Physiotherapists on hospital wards need a mobile bedside leg trainer: a motor-driven crank with two pedals that turns the legs of patients who cannot leave bed, helps them as they push, and brakes against them as they grow stronger. Hospitals buy through medical dealers and share one machine between wards, so one person must roll it to a bed, set it up and wipe it down. Beds are up to 1,000 mm wide and of many makes. Weak patients need the weight of their legs carried. The therapist needs a stop at hand, and the ward plugs in its own patient stop. Use is up to eight half-hour sessions a day.

The maker is a medium-sized medical equipment firm with metal, plastics, textile and electronics shops, and outside suppliers for castings, mouldings, machining and finishing.

| Need | Target or limit |
|---|---|
| Volume | 120 a year |
| Cost to make | EUR 3,500, with tooling spread over two years |
| Width | 760 mm |
| Height for doorways | 2,000 mm |
| Height of what goes under the bed | 150 mm |
| Mass | 65 kg |
| Crank | 60 rpm both ways; 15 N m steady, 25 N m peak |
| Pedal radius | from 80 mm or less to 100 mm or more |
| Crank's reach beyond the bed's foot | at least 900 mm |
| Powered adjustment | 350 mm in height, 200 mm towards the patient |
| Lowest setting | pedals clear a mattress top at 600 mm |
| Both legs at rest | 250 N |
| Spasm on one pedal | 500 N without damage |
| Stability, legs carried | 5° slope in any position |
| Mains | 220 V, 50/60 Hz, 350 W |
| Protection and safety | IP21, IEC 60601-1 |
| Touch computer | VESA 75, M4 |

**Design reasoning**

## Reaching over a bed without resting on it

The crank must stand 900 mm in from the bed's foot and carry 250 N there: 225 N m before the machine's own weight.

| Choice | Options | Decision |
|---|---|---|
| Support | Clamp on the footboard | 225 N m into removable boards of many makes: rejected |
| | Frame straddling the bed | Over 1,000 mm wide against 760: rejected |
| | Column at the foot, base under the bed | Chosen |
| Move towards the patient | Roll the whole machine | Not possible while it stands locked: rejected |
| | Telescopic boom | Chosen |
| Crank drive | Motor in line with the shaft | Takes the shaft end that the second crank needs: rejected |
| | Roller chain | Needs oil above bedding: rejected |
| | Toothed belt beside the shaft | Chosen |

The base is 752 mm wide and 127 mm high where it goes under the bed. With the boom out, the crank is about 1,080 mm ahead of the sleeve round the column's foot.

## Keeping it on its feet

In the worst pose the leg slings hang 1,500 mm ahead of the column. The machine's weight, about 570 N by estimate, then acts some 280 mm ahead of it.

On castors the front wheels touch the floor at 600 mm at best. The weight holds with 570 × 0.32 = 182 N m and the legs tip with 250 × 0.90 = 225 N m, so it would fall forward. It must stand on something further out.

A foot bar therefore straightens a toggle and a long rod 4° past centre. They turn two rockers, which press six rubber pads down and lift the castors 3 mm. The foremost pads are at 772 mm. Now 570 × 0.49 = 279 N m holds against 250 × 0.73 = 182 N m, a factor of 1.5.

Mass is placed to help. The rear pad beam is solid steel, 32 × 25 × 500 mm, 3.1 kg. The front rocker and the sling arm's slider are aluminium. A wheel in the nose catches the machine if somebody loads it unlocked. A sensor sees the lock only past centre; without its signal the crank is barred and the boom runs only inward.

## Column and boom

The column is bought: three stages, 400 mm stroke, 4,000 N, 1,000 N m. The legs put 250 × 1.5 = 375 N m on it, and drive, arm and boom about 160 N m more. Its screw locks itself, so it needs no brake.

The boom is a 40 mm square steel tube in a 50 mm one, both with 2 mm walls, sloping 11° down. At the front guides it bends with 250 × 1.05 = 262 N m from the legs and about 90 N m from its own load. With a section modulus of 3,470 mm³ that is 101 MPa, against 235 MPa yield.

Eight acetal pads guide it on shims chosen for each boom, so drawn tube serves without machined rails. A 1,500 N actuator moves it, three times the spasm's push; its screw runs inside the tubes and its motor sits below their rear end.

## Turning the legs

15 N m at 60 rpm is 94 W. A flat 150 W motor with a 15:1 planetary gear drives a 3:1 belt, 45:1 in all, and the legs can drive it backwards for braking. The energy goes into a 10 ohm resistor. It takes 27² / 10 = 73 W; whether losses cover the rest of 94 W, and of 157 W at peak, or one of fewer ohms and more watts is needed, has to be worked out.

The pinion's pitch radius is 15.9 mm, so the belt pulls 5 / 0.0159 = 314 N steadily and 524 N at peak. A 25 mm HTD 5M belt is rated at about 450 N. That is 1.4 times the steady pull; the short peak lies 16% above the rating. Pulleys of 24 and 72 teeth must bring it down to 524 × 20 / 24 = 437 N, in covers that are larger round the shaft but no deeper towards the cranks. But the larger pinion's flanges, some 42 mm across, would touch the washers of the motor's screws, which leave just 2 × (26 − 5) = 42 mm between them. How to fasten the motor clear of them has to be worked out, and the belt's maker must confirm the rating, only 3% above that pull.

A spasm of 500 N acts at the foot, 171 mm from the middle. The pedal axle is thinnest at its thread's relief in the crank, 12 mm, and sees 500 × 92 mm = 46 N m there. Even with no help from its collar that is 270 MPa, well within quenched and tempered 42CrMo4. Each crank has three threaded holes, at 70, 90 and 110 mm.

The drive swivels 90° to either side, so that the therapist can turn it out of the way. The spasm turns it with 500 × 0.171 = 86 N m, which a stainless pawl in the lower fork holds: 3.1 kN at 27.5 mm from the swivel's axis bends it to 137 MPa, against 205 MPa yield.

## Carrying resting legs

Two slings hang on elastic cords from an arm that rises from 27° to 72° in four notches. The legs load its pivot with 250 × 0.67 = 168 N m. At the latch, 61 mm out, that is 2.75 kN on two 2 mm sectors, which the latch enters by 8 mm: 86 MPa of pressure. Arm and sectors are S355.

A heavy sole keeps each empty pedal level, ready for the foot.

## Pieces for 120 machines a year

Injection moulds for four covers, at an assumed EUR 25,000 each, would add over EUR 400 a machine in two years. The cost aim rules them out, so the covers are vacuum-formed.

| Pieces | Material | Process | What it asks of the shape |
|---|---|---|---|
| Base, head frame, bracket | S235 | laser, bend, weld, powder coat | constant sheet, open corners closed by welds |
| Boom tubes | S235 | saw, drill | welds kept off the rear pads' track |
| Drive frame | 6061-T6 | saw, laser, weld, ream | square-cornered post, so that the forks seat flat |
| Crankshaft, axles | 42CrMo4 | turn | ground bearing seats on the shaft |
| Cranks | C45 | saw, broach | through square and threads |
| Bearing cartridge, pedal hubs | 6061-T6 | turn | both crank bearings in one bore |
| Head and drive covers | ABS V0 | vacuum form, rout | 3° draft, 20 mm outer radii |
| Pads, cord pulleys | acetal | mill, turn | simple blocks and discs |
| Slings, straps | fabric | cut, sew | slots and rings to loop through |

Column, actuator, gearmotor, belt and its pulleys, castors, bearings, medical power supply and touch computer are bought.

## Leads, drips and stops

The supply gives 14.6 A. The crank's peak takes 13 A and the computer 0.5 A; lift and boom are barred while the crank runs.

Leads to the drive pass through a cable chain over the boom, then a 16 mm conduit with slack for the swivel. Supply and board stand outside the head's side plates. Drips through the covers' seam fall between the plates or run along a gutter above the boom.

The stop button and the patient's socket lie in series in two channels: one opens the drive relay, the other shuts the motor bridges.

## Building and servicing

The base is welded, then gets its lock, castors and column. The head frame follows, then the boom from behind, the bracket, and the drive, built on the bench. The drive's covers, cranks and pedals come next, then the head's electrics and covers, the screen and last the arm.

The mains inlet sits on the frame, so a head cover comes off without a mains lead. To change the belt, the right crank and cover come off and the motor slides back in its slots; the large wheel has no flanges. Wiping down isn't solved: the slings unhook, but the foot and calf straps are loop webbing sewn in place, and must become detachable or wipeable.

## Check against the brief

| Target | Verdict |
|---|---|
| Volume, cost | Not costed, so pieces and tooling must be priced against EUR 3,500 before release; formed covers, laser-cut sheet, drawn tube and a bought column serve it |
| Width | Met: 752 mm |
| Doorway height | Met: under 1,660 mm, lift down and arm in its lowest notch |
| Under the bed | Met: 127 mm |
| Mass | To be weighed: estimate from the pieces about 58 kg, 8 kg over the first budget of 50 kg |
| Crank speed and torque | Missed at peak, where the belt is 16% over its rating. To be tested: the rest, with motor heating over eight sessions, and whether 60 rpm holds at 25 N m under the power limit |
| Pedal radius | Met: 70 to 110 mm |
| Reach | Met: about 1,080 mm |
| Adjustment | Met: 400 mm up, 245 mm forward |
| Mattress at 600 mm | Met: toes at about 695 mm, pointing 45° down, boom out |
| Legs, 250 N | To be tested; boom at 101 MPa, latch at 86 MPa by calculation |
| Spasm, 500 N | Missed while a spasm is held, as the machine then tips backwards without a strap. Strength to be tested: the crank's clamped joint sees 500 × 0.103 = 52 N m. With its end bolt at 22 N m it would open at an estimated 53 N m, so a hexagon-head bolt at 30 N m raises that to 53 × 30 / 22 = 72 N m. A taller cap head would hit a pedal's stud at the 90 mm hole; even the hexagon head passes that stud by only 88 − 87.3 = 0.7 mm, to be checked under the spasm. Square to the crank, a spasm turns it with 500 × 0.11 = 55 N m, over twice the peak; what reaches belt and gearbox, and how to limit it, must be worked out |
| 5° slope | To be tested. With the drive turned sideways and the legs on its pedals, the resultant lies some 1,100 mm up at full lift. Pads 205 mm from the middle would have it 68 mm inside them and hold only to about 3.5°, so feet, castors and pads each reach 35 mm further out: atan((68 + 35) / 1,100) = 5.3°. Straight ahead, estimate 5.2° at full lift. Both rest on estimated weights and are to be tested |
| Mains, IP21, IEC 60601-1 | Missed in the mains fuses, the rest to be tested; at the crank's peak the supply gives 13.5 A × 24 V = 324 W, so with its losses the draw could pass 350 W; the controller therefore slows the crank at peak torque to stay below it. IEC 60601-1 asks for a fuse in each mains lead of an earthed machine; the inlet has one, so a two-fuse inlet must replace it |
| VESA 75 | Met: four M4 screws on a 75 mm square |

Three of the open points concern balance and stiffness. Stability on a slope has almost no reserve, sideways or ahead, because more would cost width, mass or length; if the weighed machine falls short, ballast low in the base must make it up within the 65 kg. The machine cannot stand still against a held spasm: 500 N at 1.29 m is 645 N m, against roughly 280 N m from its weight. With the drive turned sideways, pads only 240 mm out hold less, so the strap must act that way too. The controller stops and reverses the crank first, but a push through the crank's axis gives it no torque to sense. A strap from the column to the bed's undercarriage, which stays put when the bed is raised, must take the rest, and bar the crank while it is loose; its load at full lift, its anchor on the column and its switch have to be worked out. And the calf cuffs spring some 7 mm by estimate when a leg falls outward; if trials show that this lets a weak leg stray, the uprights must be stiffened.

## Still able to tip backwards

The model that follows still has the small pulleys, the one-fuse inlet and the sewn-in leg straps, and it has no strap to the bed. Each of these holds up its release.

design.py (build123d, millimetres) builds the pieces and their assembly, and ends with product, the parts list, where each made piece names the folder of its shop programs. Its other words: bodies: what moves as one, the first standing still; joins: how the copies of a body hold; joints: a tree, each at 0 in the pose drawn; stops: copies that meet at the end of a range; loops: pins that close a linkage; couples: gears, screws, belts and cables; springs: their two ends; cables: drawn only; order: each copy with the way it comes from, and how far; show: about six seconds of the product at work; slings: cloth or cord fast to two bodies; carries: the load of its use; yearly: how many are made in a year; spec: the ratings, loads, sizes and flows of such a product; drives: what moves each axis; tools: tool points with their payload; unit: two parts of one bought reducer or screw. Part 1 of 5:

FILE: design.py
"""Bedside active-passive limb trainer: a motor-driven crank on a telescopic boom, on a lifting column, on a mobile base."""

import functools
import math

from build123d import *


CLEAR = {3: 3.4, 4: 4.5, 5: 5.5, 6: 6.6, 8: 9, 10: 11}  # clearance holes, ISO 273 medium
PITCH = {3: 0.5, 4: 0.7, 5: 0.8, 6: 1, 8: 1.25, 10: 1.5}
CLINCH_HOLE, SINK_D = {3: 4.2, 4: 5.4, 5: 6.4}, 11.2  # for clinch nuts and standoffs, and for an M5 ISO 10642 head
SEAM = 0.4  # gap of a corner that is welded shut

# Base: x from the column's axis towards the patient, y to the therapist's left, z from the floor
SKIRT, SPINE_TOP, SPINE_HALF, SPINE_REAR, SPINE_T, BASE_R = 20, 127, 122, -278, 1.5, 3
NOSE_START, NOSE_TAPER, NOSE_END, NOSE_HALF, NOSE_ANGLE = 675, 710, 792, 68, 30
FOOT_X, FOOT_W, FOOT_TOP, FOOT_FLAT, FOOT_L, FOOT_ANGLE, FOOT_T = (-178, 578), 126, 112, 160, 254, 35, 1.5
BULKHEAD_X, NOSE_BULKHEAD_X, BULKHEAD_T = (-104, 102, 515), 639, 2
CASTOR_Y, CASTOR_H, CASTOR_D, CASTOR_TRAIL, CASTOR_PLATE_W, PLATE_T = 297, 70, 50, 22, 40, 4
CASTOR_LIFT = 3  # locked, the machine stands on its pads, with the castors this far off the floor
SLEEVE_L, SLEEVE_W, SLEEVE_TOP, SLEEVE_T, SLEEVE_R, SLEEVE_SEAM = 210, 166, 560, 1.2, 2, 0.2
SLEEVE_SCREWS = [(y, z) for y in (-25, 25) for z in (170, 345, 520)]
PEDESTAL_W, PEDESTAL_FLANGE, PEDESTAL_T, SEAT_T = 156, 32, 2, 6

# Floor lock: the foot bar's crank straightens a toggle and a rod past centre; they press a rear and a front rocker down on their pads
LOCK_AT, LOCK_D, LOCK_HALF, LOCK_SWING, LOCK_PAST, LOCK_BUSH = (-160, 96), 20, 115, 65, 4, (10, 12, 7, 18)
LEVER_Y, LEVER_T, LEVER_W, LEVER_KNEE, LEVER_SLOT, SLOT_END = 62, 5, 20, (-98, 22), 7, -156.3
BAR_AT, BAR_D, BAR_HALF, BAR_SINK, BAR_SINK_D = (-190, 5), 22, 130, 10, 14
LINK_R, LINK_T, LINK_Y, LINK_TUBE, LINK_END, LINK_PIN, LINK_BORE, LINK_EYE = (28, 23), 10, 8, 15, 10, 10, 10.1, 11  # the crank's radii for toggle and rod
ROCKER_AT, ROCKER_PINS, ROCKER_HALF = [(-128, 40), (541, 38)], [(-84, 24), (0, 75)], 113.5  # rear and front; the pins from the pivots
PAD_X, PAD_Y, NOSE_PAD_AT = (-88, 81), 240, (231, 58)  # from the pivots: a pad beside each castor, and two under the tip of the nose
LOCK_PAD, NOSE_PAD, PAD_NUT_T = (30, 15, 20), (30, 10, 15), 4  # diameter, height and stud
REAR_SEAT, FRONT_SEAT, NOSE_SEAT = (pad[1] + PAD_NUT_T - ROCKER_AT[k][1] for pad, k in ((LOCK_PAD, 0), (LOCK_PAD, 1), (NOSE_PAD, 1)))
PAD_BEAM = (32, 2 * (PAD_Y + 10), 25)  # solid, to balance the boom
BEAM_NOTCHES = [((-236, -190), 80), ((604, 636), 76)]  # of the spine's walls, inside the feet
NOSE_SHAFT_D, LEG_T, LEG_HUB, LEG_BACK, FRONT_BEAM_H = 28, 15, 20, 2, (22, 14)
NOSE_WHEEL_X, NOSE_WHEEL_D, NOSE_WHEEL_GAP, NOSE_EAR_T, NOSE_EAR_X = 763, 50, 2, 2, 748  # on its castors, the machine can lean forward only through this gap
NOSE_WHEEL_AT = (NOSE_WHEEL_X, CASTOR_LIFT + NOSE_WHEEL_GAP + NOSE_WHEEL_D / 2)
LOCK_SENSOR_AT, LOCK_SENSOR_GAP, SENSOR_TAB_Y, SENSOR_TAB_W, SENSOR_TAB_T = (-245, 107), 1, 48, 22, 2  # the left lever covers the sensor only past centre

# Lifting column
STAGES, STAGE_R = [(196, 148), (176, 128), (156, 108)], (14, 12, 10)
STAGE_TOP, STAGE_L, STAGE_WALL, STAGE_CAP, END_PLATE = (955, 1115, 1276), 395, 4, 8, 10
COLUMN_TOP, LIFT_RANGE, LIFT_LEAD = STAGE_TOP[2], (-270, 130), 6  # mm of lift a turn of the drive tube
STAGE_SHARE = (0.55, 0.45)  # of the lift, by the leads of the two screws
LOWER_BOLTS = [(x, y) for x in (-75, 75) for y in (-52, 52)]
UPPER_BOLTS = [(x, y) for x in (-60, 60) for y in (-41, 41)]
LIFT_MOTOR_X, LIFT_GEAR_H = 46, 40
COIL_X, COIL_R, COIL_TURNS, COIL_HOLE = -46, 11, 20, 12  # the column's coiled through-lead

# Boom: s along it from above the column's axis, n square to it
BOOM_RISE, BOOM_SLOPE, BOOM_RANGE = 186, 11, (-60, 190)
OUTER_TUBE, INNER_TUBE, TUBE_WALL, TUBE_R = 50, 40, 2, 4  # the boom is cold-drawn precision tube, with no weld bead inside
OUTER_S, INNER_S = (-150, 481), (-60, 598)
PAD, SIDE_PAD_W, PAD_LEAD, FRONT_PAD_S, REAR_PAD_S, WIPER_T = (40, 30, 2.4), 41, 0.8, 460, -40, 2
SHIM_T = 0.5  # for tubes of nominal size; each boom is gauged after coating, and its shims chosen from none and 0.3 to 1, for 0.05 to 0.2 of play
BOOM_WELD_S, BOOM_WINDOWS_S = (-143, 200), [(-92, -3), (55, 144)]  # the side plates are welded to the boom only at these two places, clear of the rear pads' track
PEG_D, PEG_Y, PEG_L, PEG_TIGHT, PEG_LEAD = 6, 9, 2.3, 0.08, 0.3
ACTUATOR_S, ACTUATOR_RET, ACTUATOR_PIN, ACTUATOR_EYE, ROD_PIN_SEAT, ROD_PIN_L = -235, 355, 10, 20, 9.97, 45
ROD_PIN_S = ACTUATOR_S + ACTUATOR_RET - BOOM_RANGE[0]
PLUG_T, PLUG_SCREWS = 12, [(y, n) for y in (-12, 12) for n in (-11, 11)]
CHAIN_W, CHAIN_H, CHAIN_PITCH, CHAIN_R, CHAIN_LOOP_S, CHAIN_START_S, CHAIN_END = 24, 16, 20, 30, -142, 146, (552, 42)
CHAIN_SEAT_L, CHAIN_EAR_Y, CHAIN_EXIT_S, CHAIN_FOOT_S, CHAIN_CHEEK_D = 12, 19.5, 174, (561, 577), 22

# Head: from the middle of the column's top
HEAD_HALF, HEAD_TOP_N, HEAD_S, HEAD_LOWER = 88, 50, (-267, 226), [(-297, 2, 28), (100, -14, 36), (217, 114, 40)]
COVER_WALL, COVER_DRAFT, COVER_R, COVER_SEAM, HEAD_CORNER = 2.6, 3, 20, 0.5, 28
RECESS_D, RECESS_FLOOR, RECESS_BLEND = 24, 13, 4
HEAD_SCREWS, HEAD_DENT, HEAD_POST_L = [(-76, 42), (147, 100)], (-232, 174), 50
HANDLE_AT, HANDLE_SPAN, HANDLE_LEAN, HANDLE_GRIP = (-152, 126), 140, 21, 20
POST_D, POST_FOOT, COVER_POST_D, VENT_W, HEAD_VENTS, DRIVE_VENTS = 16, (32, 4), 10, 8, range(-250, -100, 20), range(-250, -180, 20)
HEAD_FOOT_T, SIDE_T, BRIDGE_T, BRIDGE_N, BRIDGE_S = 5, 2.5, 5, 26, (-252, -196)
GUTTER_N, GUTTER_END, CHAIN_SEAT_H = 34, 158, 20  # the side plates stand above the boom, and a bead of sealant closes the corners
SUPPLY_AT, SUPPLY, SUPPLY_HOLES = (8, -58), (215, 115, 30), [(s, n) for s in (-75, 75) for n in (-25, 25)]
BOARD_AT, BOARD, BOARD_LIFT = (-20, -82), (170, 104, 1.6), 7.5
BOARD_PEGS = [(65.5, -45.6), (77.3, 2.4)]  # of the two power sockets
BOARD_HOLES = [(s * (BOARD[0] / 2 - 5), n * (BOARD[1] / 2 - 5)) for s in (-1, 0, 1) for n in (-1, 1)]
COOLER_AT, COOLER, COOLER_HOLES, FAN_T, THERMOSTAT_AT = (-178, -106), (50, 75, 50), [(0, -22), (0, 22)], 15, (-16, 30)
RESISTOR_HOLES = [(x, y) for x in (-17.5, 17.5) for y in (-18.5, 18.5)]
CLIPS, CLIP_T, CLIP_REACH = {10: (140, -32), 5: (-175, -8)}, 1.2, 8  # by the size of their cables
EARTH_AT, LIFT_LEAD_AT, BOOM_LEAD_AT, LEAD_HOLE = [(-62, 24), (-42, 24)], (LIFT_MOTOR_X, 24), (-120, -92), 25
INLET_AT, INLET_CUT, INLET_FLANGE, INLET_GAP = (5, 39), (47.5, 27.5), (51.5, 31), 1
INLET_Y, INLET_PLATE_T, INLET_PLATE_W, INLET_PLATE_Z = 84.5, 2, 62, (14, 59)  # the inlet sits in a bracket of the frame, so that the cover comes off without a mains lead
STOP_Z, PENDANT_Z, STOP_Y = 125, 68, 45  # the stop button, and the socket for a patient's own
REAR_HOLES = [(STOP_Z, 22.25), (PENDANT_Z, 16.25)]

# Screen: the knuckle from the tilt pivot, the case from the foot of its stem
TILT_AT, TILT_POSE, TILT_RANGE, SWIVEL_POSE = (-256, 308), -12, (-37, 8), -17  # tilted forward, the screen still clears the chain's loop with the boom right in
LUG_T, LUG_R, KNUCKLE, KNUCKLE_L, KNUCKLE_SLOT, KNUCKLE_FLOOR, STEM_A = 8, 13, 34, 52, 11.2, 26, 39
TILT_PIN, SWIVEL_PIN, TILT_PIN_DEPTH, TILT_NUT_BORE = (16, -42), (18.5, 140), 29.5, 20  # the stop screws by radius and angle
STEM, STEM_L, FRICTION_T, KNUCKLE_BORE, KNUCKLE_SINK, KNUCKLE_SINK_D = 20, 160, 1.6, 8.2, 8, 17
VESA, VESA_T = 75, 4  # VESA 75, M4
CASE_W, CASE_H, CASE_D, CASE_T, CASE_R, CASE_Z, WINDOW, CAMERA_Z = 275, 254, 24, 1.5, 10, 140, (200, 154), 89
CASE_BACK = STEM / 2 + VESA_T
CASE_SCREW_X, CASE_SCREW_Y, CASE_LEAD, COMPUTER = CASE_BACK + 8, 100, (30, 29), (250, 200, 16)
GLASS_T, GASKET_T, GASKET_W = 3, 3, 6

# Bracket on the boom's end: from the sling arm's pivot
PIVOT = (640, 1477)
SADDLE_T, SADDLE_HALF, SADDLE_S, SADDLE_N, SADDLE_WEB_N, CONDUIT_N = 4, 33, 541, (-38, 42), (-46, 52), 80
CHEEK_T, CHEEK_Y, SLIT_END, SLIT_H = 3, 26, -18, 10
LUG_Z, LUG_PLATE_T, LUG_HALF, LUG_END, KING_X, WEB_T = (-174, -87), 6, 32, 47, 5, 5
KING_BUSH, KING_SLEEVE_L, KING_PLAY, BOND_AT = (12, 14, 9, 20), 10, 0.5, (-29, 16)
DISC_R, DISC_STEP, SWING = 32, 90, 91.9  # the drive locks ahead and to either side, and stops in the cheeks' slits
PAWL_AT, PAWL_X, PAWL_Y, PAWL_T, PAWL_PLAY, PAWL_SWING, PAWL_BORE = (-30, -98), (-36, -18), 9, 8, 0.06, 7.5, 8.1
PAWL_SPRING_X, PAWL_SPRING_Z, PIN_D, PIN_L, PIN_NECK = (-27, 30), -160.5, 4, 16, 13.5
LATCH_ANGLE, LATCH_R, LATCH_W, LATCH_T, LATCH_TRAVEL, TAIL_T, TAIL_R, KNOB_R = 202, 57, 17, 4, 11, 3, (50, 135), 122
LATCH_SCREW_Y, SPRING_HOLE_R, SPRING_D, SPRING_WIRE = 14, 54, 15, 1.2
PIVOT_HOLE, SLEEVE_D, GROOVE_D, BUSH_D, LATCH_PLAY = 10.5, 16, 13, 18, 0.6
STOP_BAR_ANGLE, STOP_BAR_R, STOP_BAR_T = 290, (56, 68), 8
CONDUIT_D, CONDUIT_BORE, CONDUIT_HOLE, CONDUIT_X = 16, 12, 17, -227
FITTING_D, FITTING_L, FITTING_FLOOR, FITTING_THREAD, FITTING_SLOT = 22, 18, 3, 12, 16.5  # M16 x 1.5, in open slots

# Sling arm: u along it from the pivot, v square to it
ARM_POSE, ARM_RANGE, ARM_STEP = 27, (0, 45), 15  # the lowest notch and the slide's outer stop keep the slings within the reach that the base holds
ARM_W, ARM_T, ARM_R, ARM_V, ARM_U, SECTOR_R = 49, 2, 2, (15, 69), (18, 490), 65
SECTOR_SEAM = (105, 53)  # the left sector is welded on, so that the brake's punch can pass
SLIDER_U, SLIDER_T, SLIDE_RANGE, SLIDE_GAP, SLIDER_SLOT_END = (295, 770), 3, (-200, 0), 0.5, 618
KNOB_U, NUT_BAR = (337, 415), (104, 20, 6)
ANCHOR_U, ANCHOR_V, ANCHOR_RANGE, CORD_END_U, CORD_HOLE = 466, 40, (-108, 12), 705, 12
TIP_Z, TIP_X, TIP_T, EAR_T, PULLEY_X, PULLEY_Z, PULLEY_Y = 389, (625, 667), 5, 3, 646, 358, 90  # level, from the pivot
PULLEY_D, PULLEY_W, PULLEY_ROOT, PULLEY_BORE, EAR_W = 56, 16, 42, 12.2, 22
BOBBIN_D, BOBBIN_ROOT, BOBBIN_BORE, CORD_D = 32, 22, 8.2, 7
SLING_AT, SLING_YAW, SLING_RANGE = (1326, 1640), 28, (-40, 220)
SLING_DROP, SLING_R, SLING_STRAP, SLING_HEM, WEBBING, LAY = 244, 68, 40, 60, 1.5, 0.1  # LAY: between layers of webbing
SLING_EDGE, SLING_WINDOW = [(20, -12), (112, -190, 45), (34, -250)], [(0, -42, 2), (72, -188, 20), (48, -210, 10)]
RING_WIRE, RING_Y, RING_H, RING_W = 4, 3.7, 28, 46

# Crank drive: from the crank's axis
CRANK_AT, CRANK_POSE, CRANK_HOLES = (1000, 1286), 37, (70, 90, 110)
DRIVE_HALF, DRIVE_OUTLINE = 62, [(-308, -42, 40), (232, -74, 60), (-144, 160, 200), (-308, 160, 65)]
RIGHT_SCREWS, LEFT_SCREWS, DRIVE_POST_L = [(-158, 108), (-130, 44), (-225, 0)], [(-268, 75), (-135, 0), (-225, 0)], 32
RING_D, RING_T, SHAFT_HOLE = 58, 2, 24
POST_X, BEAM_END, FORK_W, FORK_T, DRIVE_PLATE_T, COUNTER_T = -268, -30, 44, 8, 4, 6
POST_WALL, PLATE_LAP = 4, 10  # the post's wall, and how far the drive plate laps post and beam
PLATE_WINDOW = [(-118, 26, 6), (-36, 26, 6), (-36, 56, 6), (-130, 102, 6), (-158, 88, 6), (-158, 56, 6), (-118, 56, 12)]  # it leaves a land round the cover posts
SOCKET_X, SOCKET, SOCKET_SCREWS, SOCKET_FOOT, PLUG_L = -118, (38, 28, 26), (-6, 45), 1.5, 22  # the drive's plug and socket
BELT_PITCH, BELT_W, BELT_TEETH, PINION_TEETH, WHEEL_TEETH, BELT_CENTRES, MOTOR_ANGLE = 5, 25, 125, 20, 60, 210.08, 162
MOTOR_PCD, MOTOR_BOSS, MOTOR_SHAFT, MOTOR_SHAFT_L, BELT_TAKE_UP, SENSOR_AT, SENSOR_GAP = 52, 32, 12, 35.5, 3, (-14, 36), 1
BELT_Y = -40  # the middle of the belt and of both pulleys, between drive plate and cover
CARTRIDGE_D, CARTRIDGE_Y, CARTRIDGE_FLANGE, CARTRIDGE_FLANGE_T, CARTRIDGE_PCD = 52, (-23, 53), 76, 6, 64
SHAFT_D, SHAFT_SHOULDER, BEARING_Y, SQUARE, KEY_L, KEY_Y = 20, 25, (-21, 36), 13, 20, -44  # 6004 bearings
SHOULDER_Y, SQUARE_PLAY, KEY_W, KEY_SINK = (BEARING_Y[0] + 12, BEARING_Y[1]), 0.04, 6, 3.5
CRANK_Y, CRANK_T, CRANK_W, CRANK_X = 68, 12, 25, (-14, 122)
SQUARE_L, END_TAP, CRANK_WASHER = CRANK_T - 0.5, 22, (8.4, 24, 2)  # the square ends inside the crank, so that the end bolt clamps the crank on the shaft's shoulder

# Pedals: from the axle, x towards the heel
PEDAL_POSE, HUB_TURN = {1: 5, -1: -3}, 20
AXLE_D, AXLE_BEARING_Y, AXLE_BEARING_W, HUB_D, HUB_BOSS, HUB_BORE, HUB_FLANGE_T, HUB_PCD, HUB_LIP = 15, (83, 101), 9, 64, 40, 32, 8, 52, 28  # 6002 bearings
AXLE_THREAD, AXLE_RELIEF, COLLAR_D, AXLE_KEY = (14, 1.25), 2, 22, (6, 7)  # M14 x 1.25; the hexagon socket across flats and deep
PEDAL_Y, PEDAL_T, PEDAL_R, PEDAL_FLOOR, PEDAL_X, UPRIGHT_STUDS = 97, 5, 8, -79, (-69, 52), [(38, 37), (66, 54)]
CUFF_AT, CUFF_LEAN, UPRIGHT_W, UPRIGHT_T, CUFF_SCREWS = (42, 186), 14, 24, 6, (0, 45)
CUFF_T, CUFF_R, CUFF_TAB, CUFF_A, CUFF_B, CUFF_PAD_T, CUFF_SLOTS = 3, 60, 24, (-24, 17), (62, 141), 5, (-14, 12)
CUFF_WINDOW = (44, 5, 4)  # under the strap, so that the empty pedal hangs level: its height, how far it runs past the rolled part, and its corners
STRAP_W, STRAP_B, STRAP_SLOT, CALF_STRAP_L = 50, 83, 4, 500
SHELL_W, SHELL_T, SHELL_R, SOLE_X, SOLE_W, SOLE_T, RIB_PITCH, GROOVE = 112, 3, 3, (-172, 120), 100, 8, 12, (6, 2.5)
SHELL_EDGE = [(-166, -68), (-162, -55, 6), (-108, -46, 80), (-62, -27, 80), (32, 36, 30), (58, 34, 10), (74, 48, 14), (92, 30, 10), (94, -12), (60, -38, 40), (56, -68)]
SHELL_WINDOW, FOOT_STRAP_X, STRAP_BRIDGE, STRAP_HEM, STRAP_TAIL = (-78, -16, -50), (-129, -30), 9, 30, (100, 70)  # the bridge is the wall above a strap's slot
HEEL_W, HEEL_Z, HEEL_SLOT_X, HEEL_BACK, HEEL_RING_X, HEEL_WIRE = 38, 10, 80, 138, (104, 119), 3
SOLE_SCREWS, SOLE_SINK = [(x, y) for x in (-4, 32) for y in (-28, 28)], 2
SOLE_POCKET, SOLE_POCKET_DEPTH = ((-160, -84), (-37, 37), 13), 2.5  # under the toes, to balance the pedal
SHELL_Y = 171


# Geometry that several pieces share


def polar(r, angle):
    return r * math.cos(math.radians(angle)), r * math.sin(math.radians(angle))


def turned(point, angle, origin=(0, 0)):
    x, y = polar(1, angle)
    return origin[0] + point[0] * x - point[1] * y, origin[1] + point[0] * y + point[1] * x


def tan(angle):
    return math.tan(math.radians(angle))


def on_boom(s, n):
    """A place on the boom, from the column's top."""
    return turned((s, n), -BOOM_SLOPE, (0, BOOM_RISE))


def boom_to_pivot(s, n):
    """A place on the boom, from the sling arm's pivot."""
    return turned((s, n), -BOOM_SLOPE, (-PIVOT[0], COLUMN_TOP + BOOM_RISE - PIVOT[1]))


def shifted(points, origin):
    return [(origin[0] + x, origin[1] + y) for x, y in points]


def side(y):
    """The plane at y, seen from the right: its normal is -y."""
    return Plane.XZ.offset(-y)


def outline(*corners):
    """A face from its corners: (x, y), or (x, y, radius)."""
    points, path, edges = [Vector(c[0], c[1]) for c in corners], [], []
    for k, (corner, p) in enumerate(zip(corners, points)):
        if len(corner) == 2:
            path.append([p])
            continue
        a, b = (points[k - 1] - p).normalized(), (points[(k + 1) % len(points)] - p).normalized()
        r, half = corner[2], math.radians(a.get_angle(b)) / 2
        path.append([p + a * (r / math.tan(half)), p + (a + b).normalized() * (r / math.sin(half) - r), p + b * (r / math.tan(half))])
    for here, following in zip(path, path[1:] + path[:1]):
        if len(here) == 3:
            edges.append(Edge.make_three_point_arc(*here))
        if (following[0] - here[-1]).length > 1e-6:
            edges.append(Edge.make_line(here[-1], following[0]))
    return Face(Wire(edges))


def span(x, y, r=0):
    """A rectangle from its limits."""
    return outline(*[(a, b, r) if r else (a, b) for a, b in ((x[0], y[0]), (x[1], y[0]), (x[1], y[1]), (x[0], y[1]))])


def walk(start, heading, *legs):
    """Places and directions along a path; a leg is a length, or (angle, radius) with left turns positive."""
    p, way, path = Vector(start), Vector(*polar(1, heading)), []
    for leg in legs:
        if isinstance(leg, tuple):
            centre = p + Vector(-way.Y, way.X) * math.copysign(leg[1], leg[0])
            path.append([(centre + (p - centre).rotate(Axis.Z, leg[0] * f), way.rotate(Axis.Z, leg[0] * f)) for f in (0, 0.5, 1)])
        else:
            path.append([(p, way), (p + way * leg, way)])
        p, way = path[-1][-1]
    return path


def trace(path, offset=0):
    spots = [[p + Vector(-way.Y, way.X) * offset for p, way in leg] for leg in path]
    return [Edge.make_line(*q) if len(q) == 2 else Edge.make_three_point_arc(*q) for q in spots]


def band(start, heading, t, *legs):
    """The section of a bent strip, from the start of its middle line; a bend is (angle, inside radius)."""
    path = walk(start, heading, *[(leg[0], leg[1] + t / 2) if isinstance(leg, tuple) else leg for leg in legs])
    left, right = trace(path, t / 2), trace(path, -t / 2)
    return Face(Wire([*left, *right, Edge.make_line(left[0] @ 0, right[0] @ 0), Edge.make_line(left[-1] @ 1, right[-1] @ 1)]))


def channel(width, height, t, r):
    """The section of a channel with its back on y = 0 and its legs hanging down."""
    return band(((t - width) / 2, -height), 90, t, height - t - r, (-90, r), width - 2 * (t + r), (-90, r), height - t - r)


def fold(panel, at, heading, width, angle, t, r):
    """Adds a bend, away from the outer face, at an edge of a panel; gives the outer plane of the flange, with y leaving the bend."""
    edge = Plane(panel.location * Location((*at, 0), heading - 90))
    axis = Axis(edge.origin - edge.z_dir * (t + r), edge.x_dir)
    section = Face(Wire.make_polygon([edge.from_local_coords((x, 0, z)) for x, z in ((-width / 2, 0), (width / 2, 0), (width / 2, -t), (-width / 2, -t))]))
    add(Solid.revolve(section, angle, axis.reverse()))
    return Plane(edge.location * Pos(0, 0, -t - r) * Rot(-angle, 0, 0) * Pos(0, 0, t + r))


def holes(d, points):
    with Locations(*points):
        Circle(d / 2, mode=Mode.SUBTRACT)


def slot(width, a, b, mode=Mode.SUBTRACT):
    SlotCenterPoint(((a[0] + b[0]) / 2, (a[1] + b[1]) / 2), b, width, mode=mode)


def drill(at, way, d, depth, point=False):
    """Cuts a hole from a place along a direction; point leaves the drill's cone under it."""
    plane = Plane(origin=at, z_dir=way)
    add(Solid.make_cylinder(d / 2, depth, plane), mode=Mode.SUBTRACT)
    if point:
        add(Solid.make_cone(d / 2, 0, d / 2 / tan(59), plane.offset(depth)), mode=Mode.SUBTRACT)


def spun(*profile):
    """A turned piece from its half section (radius, z)."""
    with BuildPart() as piece:
        with BuildSketch(Plane.XZ):
            add(outline(*profile))
        revolve(axis=Axis.Z)
    return piece.part


def tube(size, ends):
    """Square tube along x."""
    with BuildPart() as piece:
        with BuildSketch(Plane.YZ.offset(ends[0])):
            RectangleRounded(size, size, TUBE_R)
            RectangleRounded(size - 2 * TUBE_WALL, size - 2 * TUBE_WALL, TUBE_R - TUBE_WALL, mode=Mode.SUBTRACT)
        extrude(amount=ends[1] - ends[0])
    return piece.part


UP, DOWN = (Align.CENTER, Align.CENTER, Align.MIN), (Align.CENTER, Align.CENTER, Align.MAX)
ROUND_TUBE = [(1, 0), (0, 1), (-1, 0), (0, -1)]  # the four walls of a square tube
PEGS, SIDE_PEGS = (PEG_Y, -PEG_Y), (0,)
SIDE_Y = OUTER_TUBE / 2 + SIDE_T
HANDLE_FEET = [turned((0, k * HANDLE_SPAN / 2), -HANDLE_LEAN, HANDLE_AT) for k in (-1, 1)]
MOTOR_AT = polar(BELT_CENTRES, MOTOR_ANGLE)
MOTOR_SCREWS = [polar(MOTOR_PCD / 2, MOTOR_ANGLE + 90 * k) for k in range(4)]  # in line with the belt and square to it, so that their heads clear its runs
CARTRIDGE_SCREWS = [polar(CARTRIDGE_PCD / 2, 45 + 90 * k) for k in range(4)]
HUB_SCREWS = [polar(HUB_PCD / 2, 90 * k) for k in range(4)]
VESA_HOLES = [(y, CASE_Z + z) for y in (-VESA / 2, VESA / 2) for z in (-VESA / 2, VESA / 2)]
PIVOT_TO_CRANK = (PIVOT[0] - CRANK_AT[0], PIVOT[1] - CRANK_AT[1])
KING_TO_CRANK = PIVOT_TO_CRANK[0] + KING_X
FORK_Z = (LUG_Z[0] - 1 - KING_PLAY - FORK_T + PIVOT_TO_CRANK[1], LUG_Z[1] + LUG_PLATE_T + 1 + PIVOT_TO_CRANK[1])  # a bush's flange lies between fork and lug
PAWL_SPRING_Y = PAWL_Y - PAWL_T / 2 + PIN_NECK
LINK_ENDS = [shifted([pin], pivot)[0] for pin, pivot in zip(ROCKER_PINS, ROCKER_AT)]
CRANK_PINS = [polar(r, math.degrees(math.atan2(z - LOCK_AT[1], x - LOCK_AT[0])) + LOCK_PAST) for r, (x, z) in zip(LINK_R, LINK_ENDS)]
LINK_RUNS = [Vector(end) - Vector(LOCK_AT) - Vector(pin) for end, pin in zip(LINK_ENDS, CRANK_PINS)]
CLIP_SCREWS = [(s + d / 2 + CLIP_REACH, n) for d, (s, n) in CLIPS.items()]
SWIVEL_PIN_AT = turned((SWIVEL_PIN[0], 0), SWIVEL_PIN[1], (STEM_A, 0))
SWIVEL_RANGE = [round(SWIVEL_PIN[1] - turn - math.degrees(math.acos(x / SWIVEL_PIN[0])) - SWIVEL_POSE, 1) for turn, x in ((360, CASE_BACK + 3.5), (0, STEM / 2 - 3.5))]  # an M4 head on the plate's two faces
NOSE_TURN = math.degrees(math.atan2(SPINE_HALF - NOSE_HALF, NOSE_END - NOSE_TAPER))


# Base


def make_spine():
    t, r = SPINE_T, BASE_R
    back = t + r
    half, depth = SPINE_HALF - back, SPINE_TOP - SKIRT - back
    crest, toe, knee = (back * tan(a / 2) for a in (NOSE_ANGLE, 90 - NOSE_ANGLE, NOSE_TURN))
    rear, front = SPINE_REAR + back, NOSE_START - crest
    run = polar(1, NOSE_ANGLE)[0]
    slope, straight = (NOSE_END - NOSE_START) / run - crest - toe, (NOSE_TAPER - NOSE_START) / run - crest

    def under(x):  # how far the nose's underside lies below the start of the side walls
        return (x - NOSE_START) * tan(NOSE_ANGLE) + t / run + SEAM - back

    top = Plane.XY.offset(SPINE_TOP)
    with BuildPart() as spine:
        with BuildSketch(top):
            add(span((rear, front), (-half, half)))
            RectangleRounded(150, 110, 25, mode=Mode.SUBTRACT)  # under the sleeve
        extrude(amount=-t)
        with BuildSketch(fold(top, (rear, 0), 180, 2 * half, 90, t, r)):
            add(span((t + SEAM - SPINE_HALF, SPINE_HALF - t - SEAM), (0, depth)))
        extrude(amount=-t)
        nose = fold(top, (front, 0), 0, 2 * half, NOSE_ANGLE, t, r)
        with BuildSketch(nose):
            add(outline((-SPINE_HALF, 0), (SPINE_HALF, 0), (SPINE_HALF, straight), (NOSE_HALF, slope), (-NOSE_HALF, slope), (-SPINE_HALF, straight)))
        extrude(amount=-t)
        with BuildSketch(fold(nose, (0, slope), 90, 2 * NOSE_HALF, 90 - NOSE_ANGLE, t, r)):
            add(span((-NOSE_HALF, NOSE_HALF), (0, SPINE_TOP - SKIRT - (NOSE_END - NOSE_START) * tan(NOSE_ANGLE) - toe)))
        extrude(amount=-t)
        middle, corner, cheek_top = (rear + front) / 2, NOSE_TAPER - knee, under(NOSE_TAPER + knee)
        cheek = (NOSE_END - NOSE_TAPER - t - 1) / polar(1, NOSE_TURN)[0] - knee
        for s in (1, -1):
            wall = fold(top, (middle, s * half), s * 90, front - rear, 90, t, r)
            shoulder = NOSE_START - under(NOSE_START) / tan(NOSE_ANGLE)
            edge = [(SPINE_REAR, 0), (shoulder, 0), (corner, cheek_top), (corner, depth), (SPINE_REAR, depth)]
            with BuildSketch(wall):
                add(outline(*[(s * (x - middle), y) for x, y in edge]))
                holes(LOCK_BUSH[1], [(s * (x - middle), SPINE_TOP - back - z) for x, z in (LOCK_AT, *ROCKER_AT)])  # bushes of the lock
                for ends, high in BEAM_NOTCHES:
                    add(span([s * (x - middle) for x in ends][::s], (SPINE_TOP - back - high, 2 * depth), 8), mode=Mode.SUBTRACT)
            extrude(amount=-t)
            high = (depth - cheek_top) / 2
            with BuildSketch(fold(wall, (s * (corner - middle), depth - high), 90 - s * 90, 2 * high, NOSE_TURN, t, r)):
                add(outline((-s * high, 0), (s * high, 0), (s * (high - under(NOSE_END - t - 1) + cheek_top), cheek), (-s * high, cheek)))
            extrude(amount=-t)
        with BuildSketch(top):  # slots of the lock levers; their ends are the lock's stops
            for s in (1, -1):
                add(span((SPINE_REAR, SLOT_END), (s * LEVER_Y - LEVER_SLOT / 2, s * LEVER_Y + LEVER_SLOT / 2)))
        extrude(amount=LOCK_AT[1] + LEVER_KNEE[1] - LEVER_W / 2 - SPINE_TOP, mode=Mode.SUBTRACT)
    return spine.part


def make_foot():
    t, r = FOOT_T, BASE_R
    back = t + r
    half, depth = FOOT_W / 2 - back, FOOT_TOP - SKIRT - back
    crest, toe, run = back * tan(FOOT_ANGLE / 2), back * tan(45 - FOOT_ANGLE / 2), polar(1, FOOT_ANGLE)[0]
    flat, slope = FOOT_FLAT - crest, (FOOT_L - FOOT_FLAT) / run - crest - toe
    shoulder, end = FOOT_FLAT + (back - t / run - SEAM) / tan(FOOT_ANGLE), FOOT_L - t - SEAM
    top = Plane.XY.offset(FOOT_TOP)
    with BuildPart() as foot:
        with BuildSketch(top):
            add(span((-half, half), (0, flat)))
        extrude(amount=-t)
        ramp = fold(top, (0, flat), 90, 2 * half, FOOT_ANGLE, t, r)
        with BuildSketch(ramp):
            add(span((-FOOT_W / 2, FOOT_W / 2), (0, slope)))
        extrude(amount=-t)
        with BuildSketch(fold(ramp, (0, slope), 90, FOOT_W, 90 - FOOT_ANGLE, t, r)):
            add(span((-FOOT_W / 2, FOOT_W / 2), (0, FOOT_TOP - SKIRT - (FOOT_L - FOOT_FLAT) * tan(FOOT_ANGLE) - toe)))
        extrude(amount=-t)
        edge = [(0, 0), (shoulder, 0), (end, (end - shoulder) * tan(FOOT_ANGLE), r), (end, depth), (0, depth)]
        for s in (1, -1):
            with BuildSketch(fold(top, (s * half, flat / 2), 90 - s * 90, flat, 90, t, r)):
                add(outline(*[(s * (flat / 2 - y), *rest) for y, *rest in edge]))
            extrude(amount=-t)
    return foot.part


def bulkhead(*windows):
    half, top = SPINE_HALF - SPINE_T, SPINE_TOP - SPINE_T
    with BuildPart() as plate:
        with BuildSketch():
            add(span((-half, half), (SKIRT, top)))
            holes(12, [(-half, top), (half, top)])
            for window in windows:
                add(span(*window), mode=Mode.SUBTRACT)
        extrude(amount=BULKHEAD_T)
    return plate.part


def make_bulkhead():  # the lock's rod runs through its middle
    return bulkhead(((-104, -24), (36, 108), 22), ((-10, 10), (30, 122), 2), ((24, 104), (36, 108), 22))


def make_nose_bulkhead():  # it bridges the legs of the front rocker
    return bulkhead(((-90, 90), (0, 72), 12), ((-100, 100), (86, 112), 12))


def make_nose_ear():  # welded into the tip of the nose, one on each side of its wheel
    front = NOSE_END - SPINE_T

    def under(x):
        return SPINE_TOP - (x - NOSE_START) * tan(NOSE_ANGLE) - SPINE_T / polar(1, NOSE_ANGLE)[0]

    with BuildPart() as ear:
        with BuildSketch():
            add(outline((NOSE_EAR_X, SKIRT, 8), (front, SKIRT), (front, under(front) - 4), (front - 4, under(front - 4)), (NOSE_EAR_X, under(NOSE_EAR_X))))
            holes(8.4, [NOSE_WHEEL_AT])
        extrude(amount=NOSE_EAR_T)
    return ear.part


def make_sensor_tab():
    (x, z), r, top = LOCK_SENSOR_AT, SENSOR_TAB_W / 2, SPINE_TOP - SPINE_T
    with BuildPart() as tab:
        with BuildSketch():
            add(outline((x - r, z - r, r), (x + r, z - r, r), (x + r, top), (x - r, top)))
            holes(8.4, [LOCK_SENSOR_AT])
        extrude(amount=SENSOR_TAB_T)
    return tab.part


def make_castor_plate():
    with BuildPart() as plate:
        Box(FOOT_W - 2 * FOOT_T, CASTOR_PLATE_W, PLATE_T, align=UP)
        Hole(10.5 / 2)
    return plate.part


def make_pedestal():
    with BuildPart() as pedestal:
        with BuildSketch():
            add(channel(PEDESTAL_W, PEDESTAL_FLANGE, PEDESTAL_T, PEDESTAL_T))
        extrude(amount=SLEEVE_TOP - SEAT_T - SPINE_TOP)
        with BuildSketch(side(0)):
            with Locations(*shifted(SLEEVE_SCREWS, (0, -SPINE_TOP))):
                Circle(CLINCH_HOLE[4] / 2)
            with Locations((0, 130), (0, 305)):
                RectangleRounded(116, 145, 30)
        extrude(amount=PEDESTAL_T, mode=Mode.SUBTRACT)
    return pedestal.part


def make_column_seat():
    with BuildPart() as seat:
        with BuildSketch():
            RectangleRounded(SLEEVE_L - 2 * SLEEVE_T - 1, SLEEVE_W - 2 * SLEEVE_T - 2, 4)
            RectangleRounded(124, 116, 25, mode=Mode.SUBTRACT)
            holes(CLEAR[8], LOWER_BOLTS)
        extrude(amount=-SEAT_T)
    return seat.part


def make_sleeve_half():
    with BuildPart() as half:
        with BuildSketch():
            add(channel(SLEEVE_L, (SLEEVE_W - SLEEVE_SEAM) / 2, SLEEVE_T, SLEEVE_R))
        extrude(amount=SLEEVE_TOP - SPINE_TOP)
        for y, z in SLEEVE_SCREWS:
            if y > 0:
                drill((SLEEVE_L / 2, y - SLEEVE_W / 2, z - SPINE_TOP), (-1, 0, 0), CLEAR[4], SLEEVE_L)
    return half.part


def rod(d, length, thread, deep):
    """A round bar with a tapped hole in each end."""
    with BuildPart() as piece:
        Cylinder(d / 2, length)
        chamfer(piece.edges().filter_by(GeomType.CIRCLE), 0.5)
        for s in (1, -1):
            drill((0, 0, s * length / 2), (0, 0, -s), thread, deep, point=True)
    return piece.part


def make_lock_shaft():
    return rod(LOCK_D, 2 * LOCK_HALF, 8, 20)


def make_lock_lever():
    rise = math.degrees(math.atan2(LEVER_KNEE[1], -LEVER_KNEE[0]))
    r, fall = 50, 25
    drop = (LEVER_KNEE[1] - BAR_AT[1]) / tan(fall)
    first, second = r * tan(rise / 2), r * tan(fall / 2)
    legs = [math.hypot(*LEVER_KNEE) - first, (rise, r - LEVER_W / 2), LEVER_KNEE[0] - BAR_AT[0] - drop - first - second, (fall, r - LEVER_W / 2), math.hypot(drop, LEVER_KNEE[1] - BAR_AT[1]) - second]
    with BuildPart() as lever:
        with BuildSketch():
            add(band((0, 0), 180 - rise, LEVER_W, *legs))
            Circle(LOCK_D / 2 + 7)
            with Locations(BAR_AT):
                Circle(BAR_D / 2)
            holes(LOCK_D + 0.2, [(0, 0)])
            holes(CLEAR[8], [BAR_AT])
        extrude(amount=LEVER_T)
    return lever.part


def make_lock_crank():
    with BuildPart() as crank:
        with BuildSketch():
            Circle(LOCK_D / 2 + 7)
            for pin in CRANK_PINS:
                slot(2 * LINK_EYE, (0, 0), pin, Mode.ADD)
            holes(LOCK_D + 0.4, [(0, 0)])
            holes(8, CRANK_PINS)  # M8
        extrude(amount=LINK_T)
    return crank.part


def link(length):
    with BuildPart() as piece:
        with BuildSketch(Plane.YZ.offset(-LINK_END)):
            Rectangle(LINK_TUBE, LINK_TUBE)
            Rectangle(LINK_TUBE - 2 * TUBE_WALL, LINK_TUBE - 2 * TUBE_WALL, mode=Mode.SUBTRACT)
        extrude(amount=length + 2 * LINK_END)
        for x in (0, length):
            drill((x, -LINK_TUBE / 2, 0), (0, 1, 0), LINK_BORE, LINK_TUBE)
    return piece.part


def make_toggle_link():
    return link(LINK_RUNS[0].length)


def make_lock_rod():
    return link(LINK_RUNS[1].length)


def make_pad_beam():
    with BuildPart() as beam:
        Box(*PAD_BEAM, align=UP)
        with Locations((0, PAD_Y), (0, -PAD_Y)):
            Hole(8 / 2)  # M8
    return beam.part


def make_beam_arm():
    face, r = PAD_X[0] + PAD_BEAM[0] / 2, LINK_EYE
    with BuildPart() as arm:
        with BuildSketch():
            add(outline((face, REAR_SEAT), (r, -r, r - 1), (r, r, r - 1), (face, REAR_SEAT + PAD_BEAM[2])))
            holes(8, [(0, 0)])  # M8
        extrude(amount=LINK_T)
    return arm.part


def make_beam_lug():
    r, low = LINK_EYE, REAR_SEAT + PAD_BEAM[2] - ROCKER_PINS[0][1]
    with BuildPart() as plate:
        with BuildSketch():
            add(outline((-r, low), (r, low), (r, r, r), (-r, r, r)))
            holes(8, [(0, 0)])  # M8
        extrude(amount=LINK_T)
    return plate.part


def make_nose_shaft():
    return rod(NOSE_SHAFT_D, 2 * ROCKER_HALF, 8, 20)


def make_nose_crank():
    r, high = LINK_EYE, ROCKER_PINS[1][1]
    with BuildPart() as crank:
        with BuildSketch():
            Circle(LEG_HUB)
            add(outline((-LEG_HUB, 0), (LEG_HUB, 0), (r, high + r, r - 1), (-r, high + r, r - 1)))
            holes(NOSE_SHAFT_D + 0.4, [(0, 0)])
            holes(8, [ROCKER_PINS[1]])  # M8
        extrude(amount=LEG_T)
    return crank.part


def lock_leg_blank():
    reach, beam, tip = NOSE_PAD_AT[0], PAD_X[1], NOSE_SEAT + NOSE_PAD[2] - PAD_NUT_T
    with BuildPart() as leg:
        with BuildSketch():
            Circle(LEG_HUB)
            add(outline((0, -LEG_HUB), (reach - 10, NOSE_SEAT), (reach + 9, NOSE_SEAT), (reach + 9, tip, 4), (reach - 10, tip), (beam + LEG_T, LEG_BACK), (beam - LEG_T, LEG_BACK), polar(LEG_HUB, 45)))
            holes(NOSE_SHAFT_D + 0.4, [(0, 0)])
        extrude(amount=LEG_T)
    return leg.part


def make_lock_leg():
    with BuildPart() as leg:
        add(lock_leg_blank())
        drill((NOSE_PAD_AT[0], NOSE_SEAT, LEG_T / 2), (0, 1, 0), 8, LEG_T)  # M8
    return leg.part


def front_beam_blank():
    knee, (middle, tip) = NOSE_PAD_AT[1] + LEG_T, FRONT_BEAM_H
    half = [(knee, LEG_BACK), (PAD_Y - 15, FRONT_SEAT), (PAD_Y + 10, FRONT_SEAT), (PAD_Y + 10, FRONT_SEAT + tip, 3), (PAD_Y - 8, FRONT_SEAT + tip), (knee, LEG_BACK + middle, 60)]
    with BuildPart() as beam:
        with BuildSketch():
            add(outline(*half, *[(-y, *rest) for y, *rest in half[::-1]]))
        extrude(amount=LEG_T / 2, both=True)
    return beam.part


def make_front_beam():  # it lies across the two legs and reaches into the front feet
    with BuildPart() as beam:
        add(front_beam_blank())
        for s in (1, -1):
            drill((s * PAD_Y, FRONT_SEAT, 0), (0, 1, 0), 8, FRONT_BEAM_H[1])  # M8
    return beam.part


def make_foot_bar():
    return rod(BAR_D, 2 * LEVER_Y - LEVER_T, 8, 26)


def make_foot_bar_end():
    r, length, bore = BAR_D / 2, BAR_HALF - LEVER_Y - LEVER_T / 2, CLEAR[8] / 2
    return spun((bore, 0), (r - 0.5, 0), (r, 0.5), (r, length - 1.5), (r - 1.5, length), (BAR_SINK_D / 2, length), (BAR_SINK_D / 2, length - BAR_SINK), (bore, length - BAR_SINK))


# Head


def make_head_foot():
    with BuildPart() as foot:
        with BuildSketch():
            RectangleRounded(*STAGES[2], STAGE_R[2])
            holes(CLEAR[8], UPPER_BOLTS)
            slot(26, (-LIFT_MOTOR_X, 0), (LIFT_MOTOR_X, 0))
            for s in (1, -1):  # waisted between the bolts
                add(span((-36, 36), sorted((s * (SIDE_Y + 7), s * STAGES[2][1])), 12), mode=Mode.SUBTRACT)
        extrude(amount=HEAD_FOOT_T)
    return foot.part


def side_plate():
    land = OUTER_TUBE / 2 - 9
    with BuildSketch() as plate:
        add(outline((-72, HEAD_FOOT_T), (72, HEAD_FOOT_T), (172, 100, 30), (*on_boom(BOOM_WELD_S[1], land), 10), on_boom(GUTTER_END + 12, land), (*on_boom(GUTTER_END, GUTTER_N), 3),
                    (*on_boom(BRIDGE_S[0], GUTTER_N), 2), (*on_boom(BRIDGE_S[0], -40), 20), (-196, 40, 20), (-92, 26, 20)))
        add(outline(*[(*on_boom(s, n), 12) for s, n in ((-48, -116), (42, -116), (42, -46), (-48, -46))]), mode=Mode.SUBTRACT)
        holes(ACTUATOR_PIN + 0.3, [on_boom(ACTUATOR_S, 0)])
        holes(POST_D + 0.4, HANDLE_FEET[:1])
        holes(LEAD_HOLE, [LIFT_LEAD_AT, on_boom(*BOOM_LEAD_AT)])
        slot(34, on_boom(-210, -48), on_boom(-158, -48))
        slot(36, on_boom(116, -62), on_boom(116, -88))
        slot(14, on_boom(BOOM_WELD_S[0], -12), on_boom(BOOM_WELD_S[0], 12))  # the rear weld is laid through this, the front one along the plate's edge
        for ends in BOOM_WINDOWS_S:
            slot(26, *[on_boom(s, -4) for s in ends])
    return plate.sketch


def make_right_side_plate():  # carries the board and the cooler; the large holes let a driver through to the supply's screws
    with BuildPart() as plate:
        with BuildSketch():
            add(side_plate())
            holes(12, [on_boom(*p) for p in shifted(SUPPLY_HOLES, SUPPLY_AT)])
            holes(CLINCH_HOLE[3], [on_boom(*p) for p in shifted(BOARD_HOLES, BOARD_AT)])
            holes(CLINCH_HOLE[4], [on_boom(*p) for p in CLIP_SCREWS])
            holes(CLEAR[4], [on_boom(*p) for p in shifted(COOLER_HOLES, COOLER_AT)])
        extrude(amount=SIDE_T)
    return plate.part


def make_left_side_plate():  # carries the supply and the two earth screws; the large holes let a driver through to the cooler's screws
    with BuildPart() as plate:
        with BuildSketch():
            add(side_plate())
            holes(CLEAR[4], [on_boom(*p) for p in shifted(SUPPLY_HOLES, SUPPLY_AT)])
            holes(CLINCH_HOLE[5], EARTH_AT)
            holes(12, [on_boom(*p) for p in shifted(COOLER_HOLES, COOLER_AT)])
        extrude(amount=SIDE_T)
    return plate.part


def make_handle_post():  # its foot spreads a push on the handle over the side plate
    r, foot, low = POST_D / 2, POST_FOOT[0] / 2, SIDE_Y + COVER_WALL - HEAD_HALF
    with BuildPart() as post:
        add(spun((0, low), (foot, low), (foot, low + POST_FOOT[1]), (r, low + POST_FOOT[1]), (r, 0), (0, 0)))
        drill((0, 0, 0), (0, 0, -1), 8, 20, point=True)  # M8
    return post.part

def make_handle_bar():  # through both side plates, for the lower ends of the handles
    return rod(POST_D, 2 * (HEAD_HALF - COVER_WALL), 8, 20)


def cover_post(length):
    with BuildPart() as post:
        Cylinder(COVER_POST_D / 2, length, align=DOWN)
        drill((0, 0, 0), (0, 0, -1), 5, 12, point=True)  # M5
    return post.part


def make_head_cover_post():
    return cover_post(HEAD_POST_L)


def make_bridge():
    with BuildPart() as bridge:
        with BuildSketch():
            add(span(BRIDGE_S, (-OUTER_TUBE / 2, OUTER_TUBE / 2)))
        extrude(amount=BRIDGE_T)
    return bridge.part


def make_screen_lug():
    heel, toe = (shifted([on_boom(BRIDGE_S[0] + s, BRIDGE_N + BRIDGE_T)], (-TILT_AT[0], -TILT_AT[1]))[0] for s in (5, 29))
    r, angle = TILT_PIN[0], TILT_PIN[1] - TILT_POSE
    with BuildPart() as lug:
        with BuildSketch():
            Circle(LUG_R)
            add(outline(heel, toe, (20, -19, 10), (*polar(r + 11, 15), 9), polar(LUG_R, 70), (0, 0), polar(LUG_R, 205)))
            holes(8.2, [(0, 0)])
            SlotArc(Edge.make_circle(r, Plane.XY, angle - TILT_RANGE[1] + 0.8, angle - TILT_RANGE[0] - 0.8), 6.4, mode=Mode.SUBTRACT)
        extrude(amount=LUG_T)
    return lug.part


def peg_holes(size, s, side_pegs=PEGS):
    for y, n in ROUND_TUBE:
        for k in side_pegs if y else PEGS:
            drill((s, y * size / 2 + k * n, n * size / 2 + k * y), (0, -y, -n), PEG_D, TUBE_WALL)


def make_outer_boom():
    with BuildPart() as boom:
        add(tube(OUTER_TUBE, OUTER_S))
        peg_holes(OUTER_TUBE, FRONT_PAD_S, SIDE_PEGS)
    return boom.part


def make_inner_boom():
    with BuildPart() as boom:
        add(tube(INNER_TUBE, INNER_S))
        peg_holes(INNER_TUBE, REAR_PAD_S)
        drill((ROD_PIN_S, -INNER_TUBE / 2, 0), (0, 1, 0), ROD_PIN_SEAT, INNER_TUBE)
        for s in CHAIN_FOOT_S:
            drill((s, 0, INNER_TUBE / 2), (0, 0, -1), 2.8, TUBE_WALL)  # for tapping screws
    return boom.part


def slide_pad(width, pegs):
    with BuildPart() as pad:
        Box(PAD[0], width, PAD[2], align=UP)
        chamfer(pad.edges().filter_by(Axis.Y).group_by(Axis.Z)[-1], PAD_LEAD)
        with Locations(*[(0, y) for y in pegs]):
            Cylinder((PEG_D + PEG_TIGHT) / 2, PEG_L, align=DOWN)
        chamfer(pad.edges().group_by(Axis.Z)[0], PEG_LEAD)
    return pad.part


def make_boom_pad():  # it bears out to the tubes' corners, and is shut in between them; its pegs are pressed through its shim into a wall
    return slide_pad(PAD[1], PEGS)


def make_side_pad():  # at the mouth, on one peg; it is too wide to turn in the bore
    return slide_pad(SIDE_PAD_W, SIDE_PEGS)


def boom_shim(width, pegs):
    with BuildPart() as shim:
        with BuildSketch():
            RectangleRounded(PAD[0], width, 1)
            holes(PEG_D + 0.4, [(0, y) for y in pegs])
        extrude(amount=-SHIM_T)
    return shim.part


def make_boom_shim():
    return boom_shim(PAD[1], PEGS)


def make_side_shim():
    return boom_shim(SIDE_PAD_W, SIDE_PEGS)


def make_boom_plug():
    with BuildPart() as plug:
        with BuildSketch():
            RectangleRounded(INNER_TUBE - 2 * TUBE_WALL - 0.2, INNER_TUBE - 2 * TUBE_WALL - 0.2, 2.5)
            holes(6, PLUG_SCREWS)  # M6
            holes(14, [(0, 0)])
        extrude(amount=-PLUG_T)
    return plug.part


def make_wiper():
    with BuildPart() as wiper:
        with BuildSketch():
            RectangleRounded(OUTER_TUBE, OUTER_TUBE, TUBE_R)
            RectangleRounded(INNER_TUBE + 1.2, INNER_TUBE + 1.2, TUBE_R, mode=Mode.SUBTRACT)
        extrude(amount=WIPER_T)
    return wiper.part


def make_chain_seat():  # it bridges the gutter
    with BuildPart() as seat:
        Box(CHAIN_SEAT_L, OUTER_TUBE, CHAIN_SEAT_H, align=DOWN)
        for s in (1, -1):
            drill((0, s * CHAIN_EAR_Y, 0), (0, 0, -1), 4, 12, point=True)  # M4
    return seat.part


def dome(corners, half, recesses, wall=0):
    """The outside of a formed cover, or with wall its inside, which is the tool. A recess is (place, floor's height, floor's width)."""
    with BuildPart() as shape:
        with BuildSketch():
            add(outline(*corners))
            if wall:
                offset(amount=-wall)
        extrude(amount=half - wall, taper=COVER_DRAFT)
        fillet(shape.faces().sort_by(Axis.Z)[-1].edges(), COVER_R - wall)
        for place, floor, wide in recesses:
            lean = math.degrees(math.atan2((RECESS_D - wide) / 2, half - floor))
            grow = wall * tan(45 - lean / 2)
            with Locations((*place, floor - wall)):
                Cone(wide / 2 + grow, RECESS_D / 2 + grow, half - floor, align=UP, mode=Mode.SUBTRACT)
        fillet([edge for rim in shape.faces().sort_by(Axis.Z)[-1].inner_wires() for edge in rim.edges()], RECESS_BLEND - wall)
    return shape.part


def notch_cutter(width):
    return 12 if width > 20 else 6


def notch_face(place, angle, width):
    reach = notch_cutter(width) - 0.5
    return Location((*place, 0), angle) * span((-width / 2, width / 2), (-reach, reach), notch_cutter(width) / 2 + 0.25)


def cover(corners, half, recesses, notches, drilled):
    """A formed half cover with its rim towards z = 0. A notch in the rim is (place, direction of the rim, width, depth)."""
    with BuildPart() as shell:
        add(dome(corners, half, recesses))
        add(dome(corners, half, recesses, COVER_WALL), mode=Mode.SUBTRACT)
        split(bisect_by=Plane.XY.offset(COVER_SEAM))
        for place, angle, width, depth in notches:
            extrude(notch_face(place, angle, width), amount=depth, dir=(0, 0, 1), mode=Mode.SUBTRACT)
        for place, d in drilled:
            drill((*place, half), (0, 0, -1), d, 15)
    return shell.part


def vents(corners, places, depth):
    """Slots across the underside of a cover, too narrow for a finger"""
    (x0, z0, _), (x1, z1, _) = corners[:2]
    slope = (z1 - z0) / (x1 - x0)
    return [((x, z0 + slope * (x - x0) + 2), math.degrees(math.atan(slope)), VENT_W, depth) for x in places]


# Supply, board and cooler lie outside the side plates. Drips that pass the seam land between the plates: behind the boom they fall through to the vents,
# and on it they run down the gutter and leave 40 ahead of the supply.
HEAD_OUTLINE = [*HEAD_LOWER, (*on_boom(HEAD_S[1], HEAD_TOP_N), HEAD_CORNER), (*on_boom(HEAD_S[0], HEAD_TOP_N), HEAD_CORNER)]
HEAD_RECESSES = [*((p, SIDE_Y + HEAD_POST_L + COVER_WALL, RECESS_FLOOR) for p in HEAD_SCREWS), (HEAD_DENT, HEAD_HALF - 1.5, RECESS_D - 3)]
HEAD_NOTCHES = [
    ((0, -8), -2, STAGES[2][0] + 4, STAGES[2][1] / 2 + 2),  # column
    (on_boom(HEAD_S[1] - 2, 0), 90 - BOOM_SLOPE, OUTER_TUBE + 2, OUTER_TUBE / 2 + 1),  # boom
    (on_boom(CHAIN_START_S, HEAD_TOP_N - 2), -BOOM_SLOPE, CHAIN_SEAT_L + 2, OUTER_TUBE / 2 + 1),  # chain seat
    (on_boom(CHAIN_EXIT_S, HEAD_TOP_N), -BOOM_SLOPE, 24, 9),  # cables to the chain
    (on_boom(-244, HEAD_TOP_N - 8), -BOOM_SLOPE, 60, LUG_T / 2 + 1.5),  # screen lug and lead
    *vents(HEAD_LOWER, HEAD_VENTS, 34),
]
HEAD_HOLES = [*((p, CLEAR[5]) for p in HEAD_SCREWS), *((p, CLEAR[8]) for p in HANDLE_FEET)]


def rear_wall(z):
    """A place on the left cover's rear wall, in that cover's coordinates."""
    low, high = Vector(HEAD_OUTLINE[0][:2]), Vector(HEAD_OUTLINE[-1][:2])
    along = (high - low).normalized()
    out = Vector(-along.Y, along.X)
    at = low + along * ((z - low.Y) / along.Y) - out * (STOP_Y * tan(COVER_DRAFT)) + Vector(0, 0, -STOP_Y)
    return Plane(at, x_dir=along.cross(out + Vector(0, 0, -tan(COVER_DRAFT))), z_dir=out + Vector(0, 0, -tan(COVER_DRAFT)))


@functools.cache
def make_right_head_cover():
    return cover(HEAD_OUTLINE, HEAD_HALF, HEAD_RECESSES, HEAD_NOTCHES, HEAD_HOLES)


def inlet_window():
    return span(*((at - size / 2 - INLET_GAP, at + size / 2 + INLET_GAP) for at, size in zip(INLET_AT, INLET_FLANGE)), 3)


def make_inlet_bracket():  # for an IEC 60320 C14 inlet with switch
    t, (low, high) = INLET_PLATE_T, INLET_PLATE_Z
    with BuildPart() as bracket:
        with BuildSketch(Plane.YZ.offset(INLET_AT[0])):
            add(band((SIDE_Y, low + t / 2), 0, t, INLET_Y - SIDE_Y - 2 * t, (90, t), high - low - 2 * t))
        extrude(amount=INLET_PLATE_W / 2, both=True)
        with BuildSketch(side(INLET_Y)):
            with Locations(INLET_AT):
                RectangleRounded(*INLET_CUT, 1.5)
        extrude(amount=t, mode=Mode.SUBTRACT)
    return bracket.part


def make_left_head_cover():
    with BuildPart() as shell:
        add(mirror(make_right_head_cover(), Plane.XY, mode=Mode.PRIVATE))
        extrude(inlet_window(), amount=-HEAD_HALF, mode=Mode.SUBTRACT)
        for z, d in REAR_HOLES:
            drill(rear_wall(z).offset(1).origin, -rear_wall(z).z_dir, d, COVER_WALL + 2)
    return shell.part


def make_controller_board():
    with BuildPart() as board:
        with BuildSketch():
            Rectangle(*BOARD[:2])
            holes(3.2, BOARD_HOLES)
            holes(1.8, BOARD_PEGS)
        extrude(amount=BOARD[2])
    return board.part


# Screen


def knuckle_slot():
    return span((-KNUCKLE, KNUCKLE_FLOOR), (-KNUCKLE_SLOT / 2, KNUCKLE_SLOT / 2), 4.5)


def make_knuckle():
    r = KNUCKLE / 2
    with BuildPart() as knuckle:
        with BuildSketch(side(0)):
            add(outline((-r, -r, r), (KNUCKLE_L, -r), (KNUCKLE_L, r), (-r, r, r)))
        extrude(amount=r, both=True)
        extrude(knuckle_slot(), amount=r, both=True, mode=Mode.SUBTRACT)
        drill((0, -r, 0), (0, 1, 0), 8, r)  # M8
        drill((0, r, 0), (0, -1, 0), TILT_NUT_BORE, r)  # springs and nut that set the friction
        drill((polar(*TILT_PIN)[0], r, polar(*TILT_PIN)[1]), (0, -1, 0), 6, TILT_PIN_DEPTH, point=True)  # M6 stop screw, in both cheeks
        drill((*SWIVEL_PIN_AT, r), (0, 0, -1), 4, 11, point=True)  # M4 stop screw
        drill((STEM_A, 0, -r), (0, 0, 1), KNUCKLE_BORE, KNUCKLE)
        drill((STEM_A, 0, -r), (0, 0, 1), KNUCKLE_SINK_D, KNUCKLE_SINK)
    return knuckle.part


def make_screen_stem():
    with BuildPart() as stem:
        Box(STEM, STEM, STEM_L, align=UP)
        drill((0, 0, 0), (0, 0, 1), 8, 20, point=True)  # M8
    return stem.part
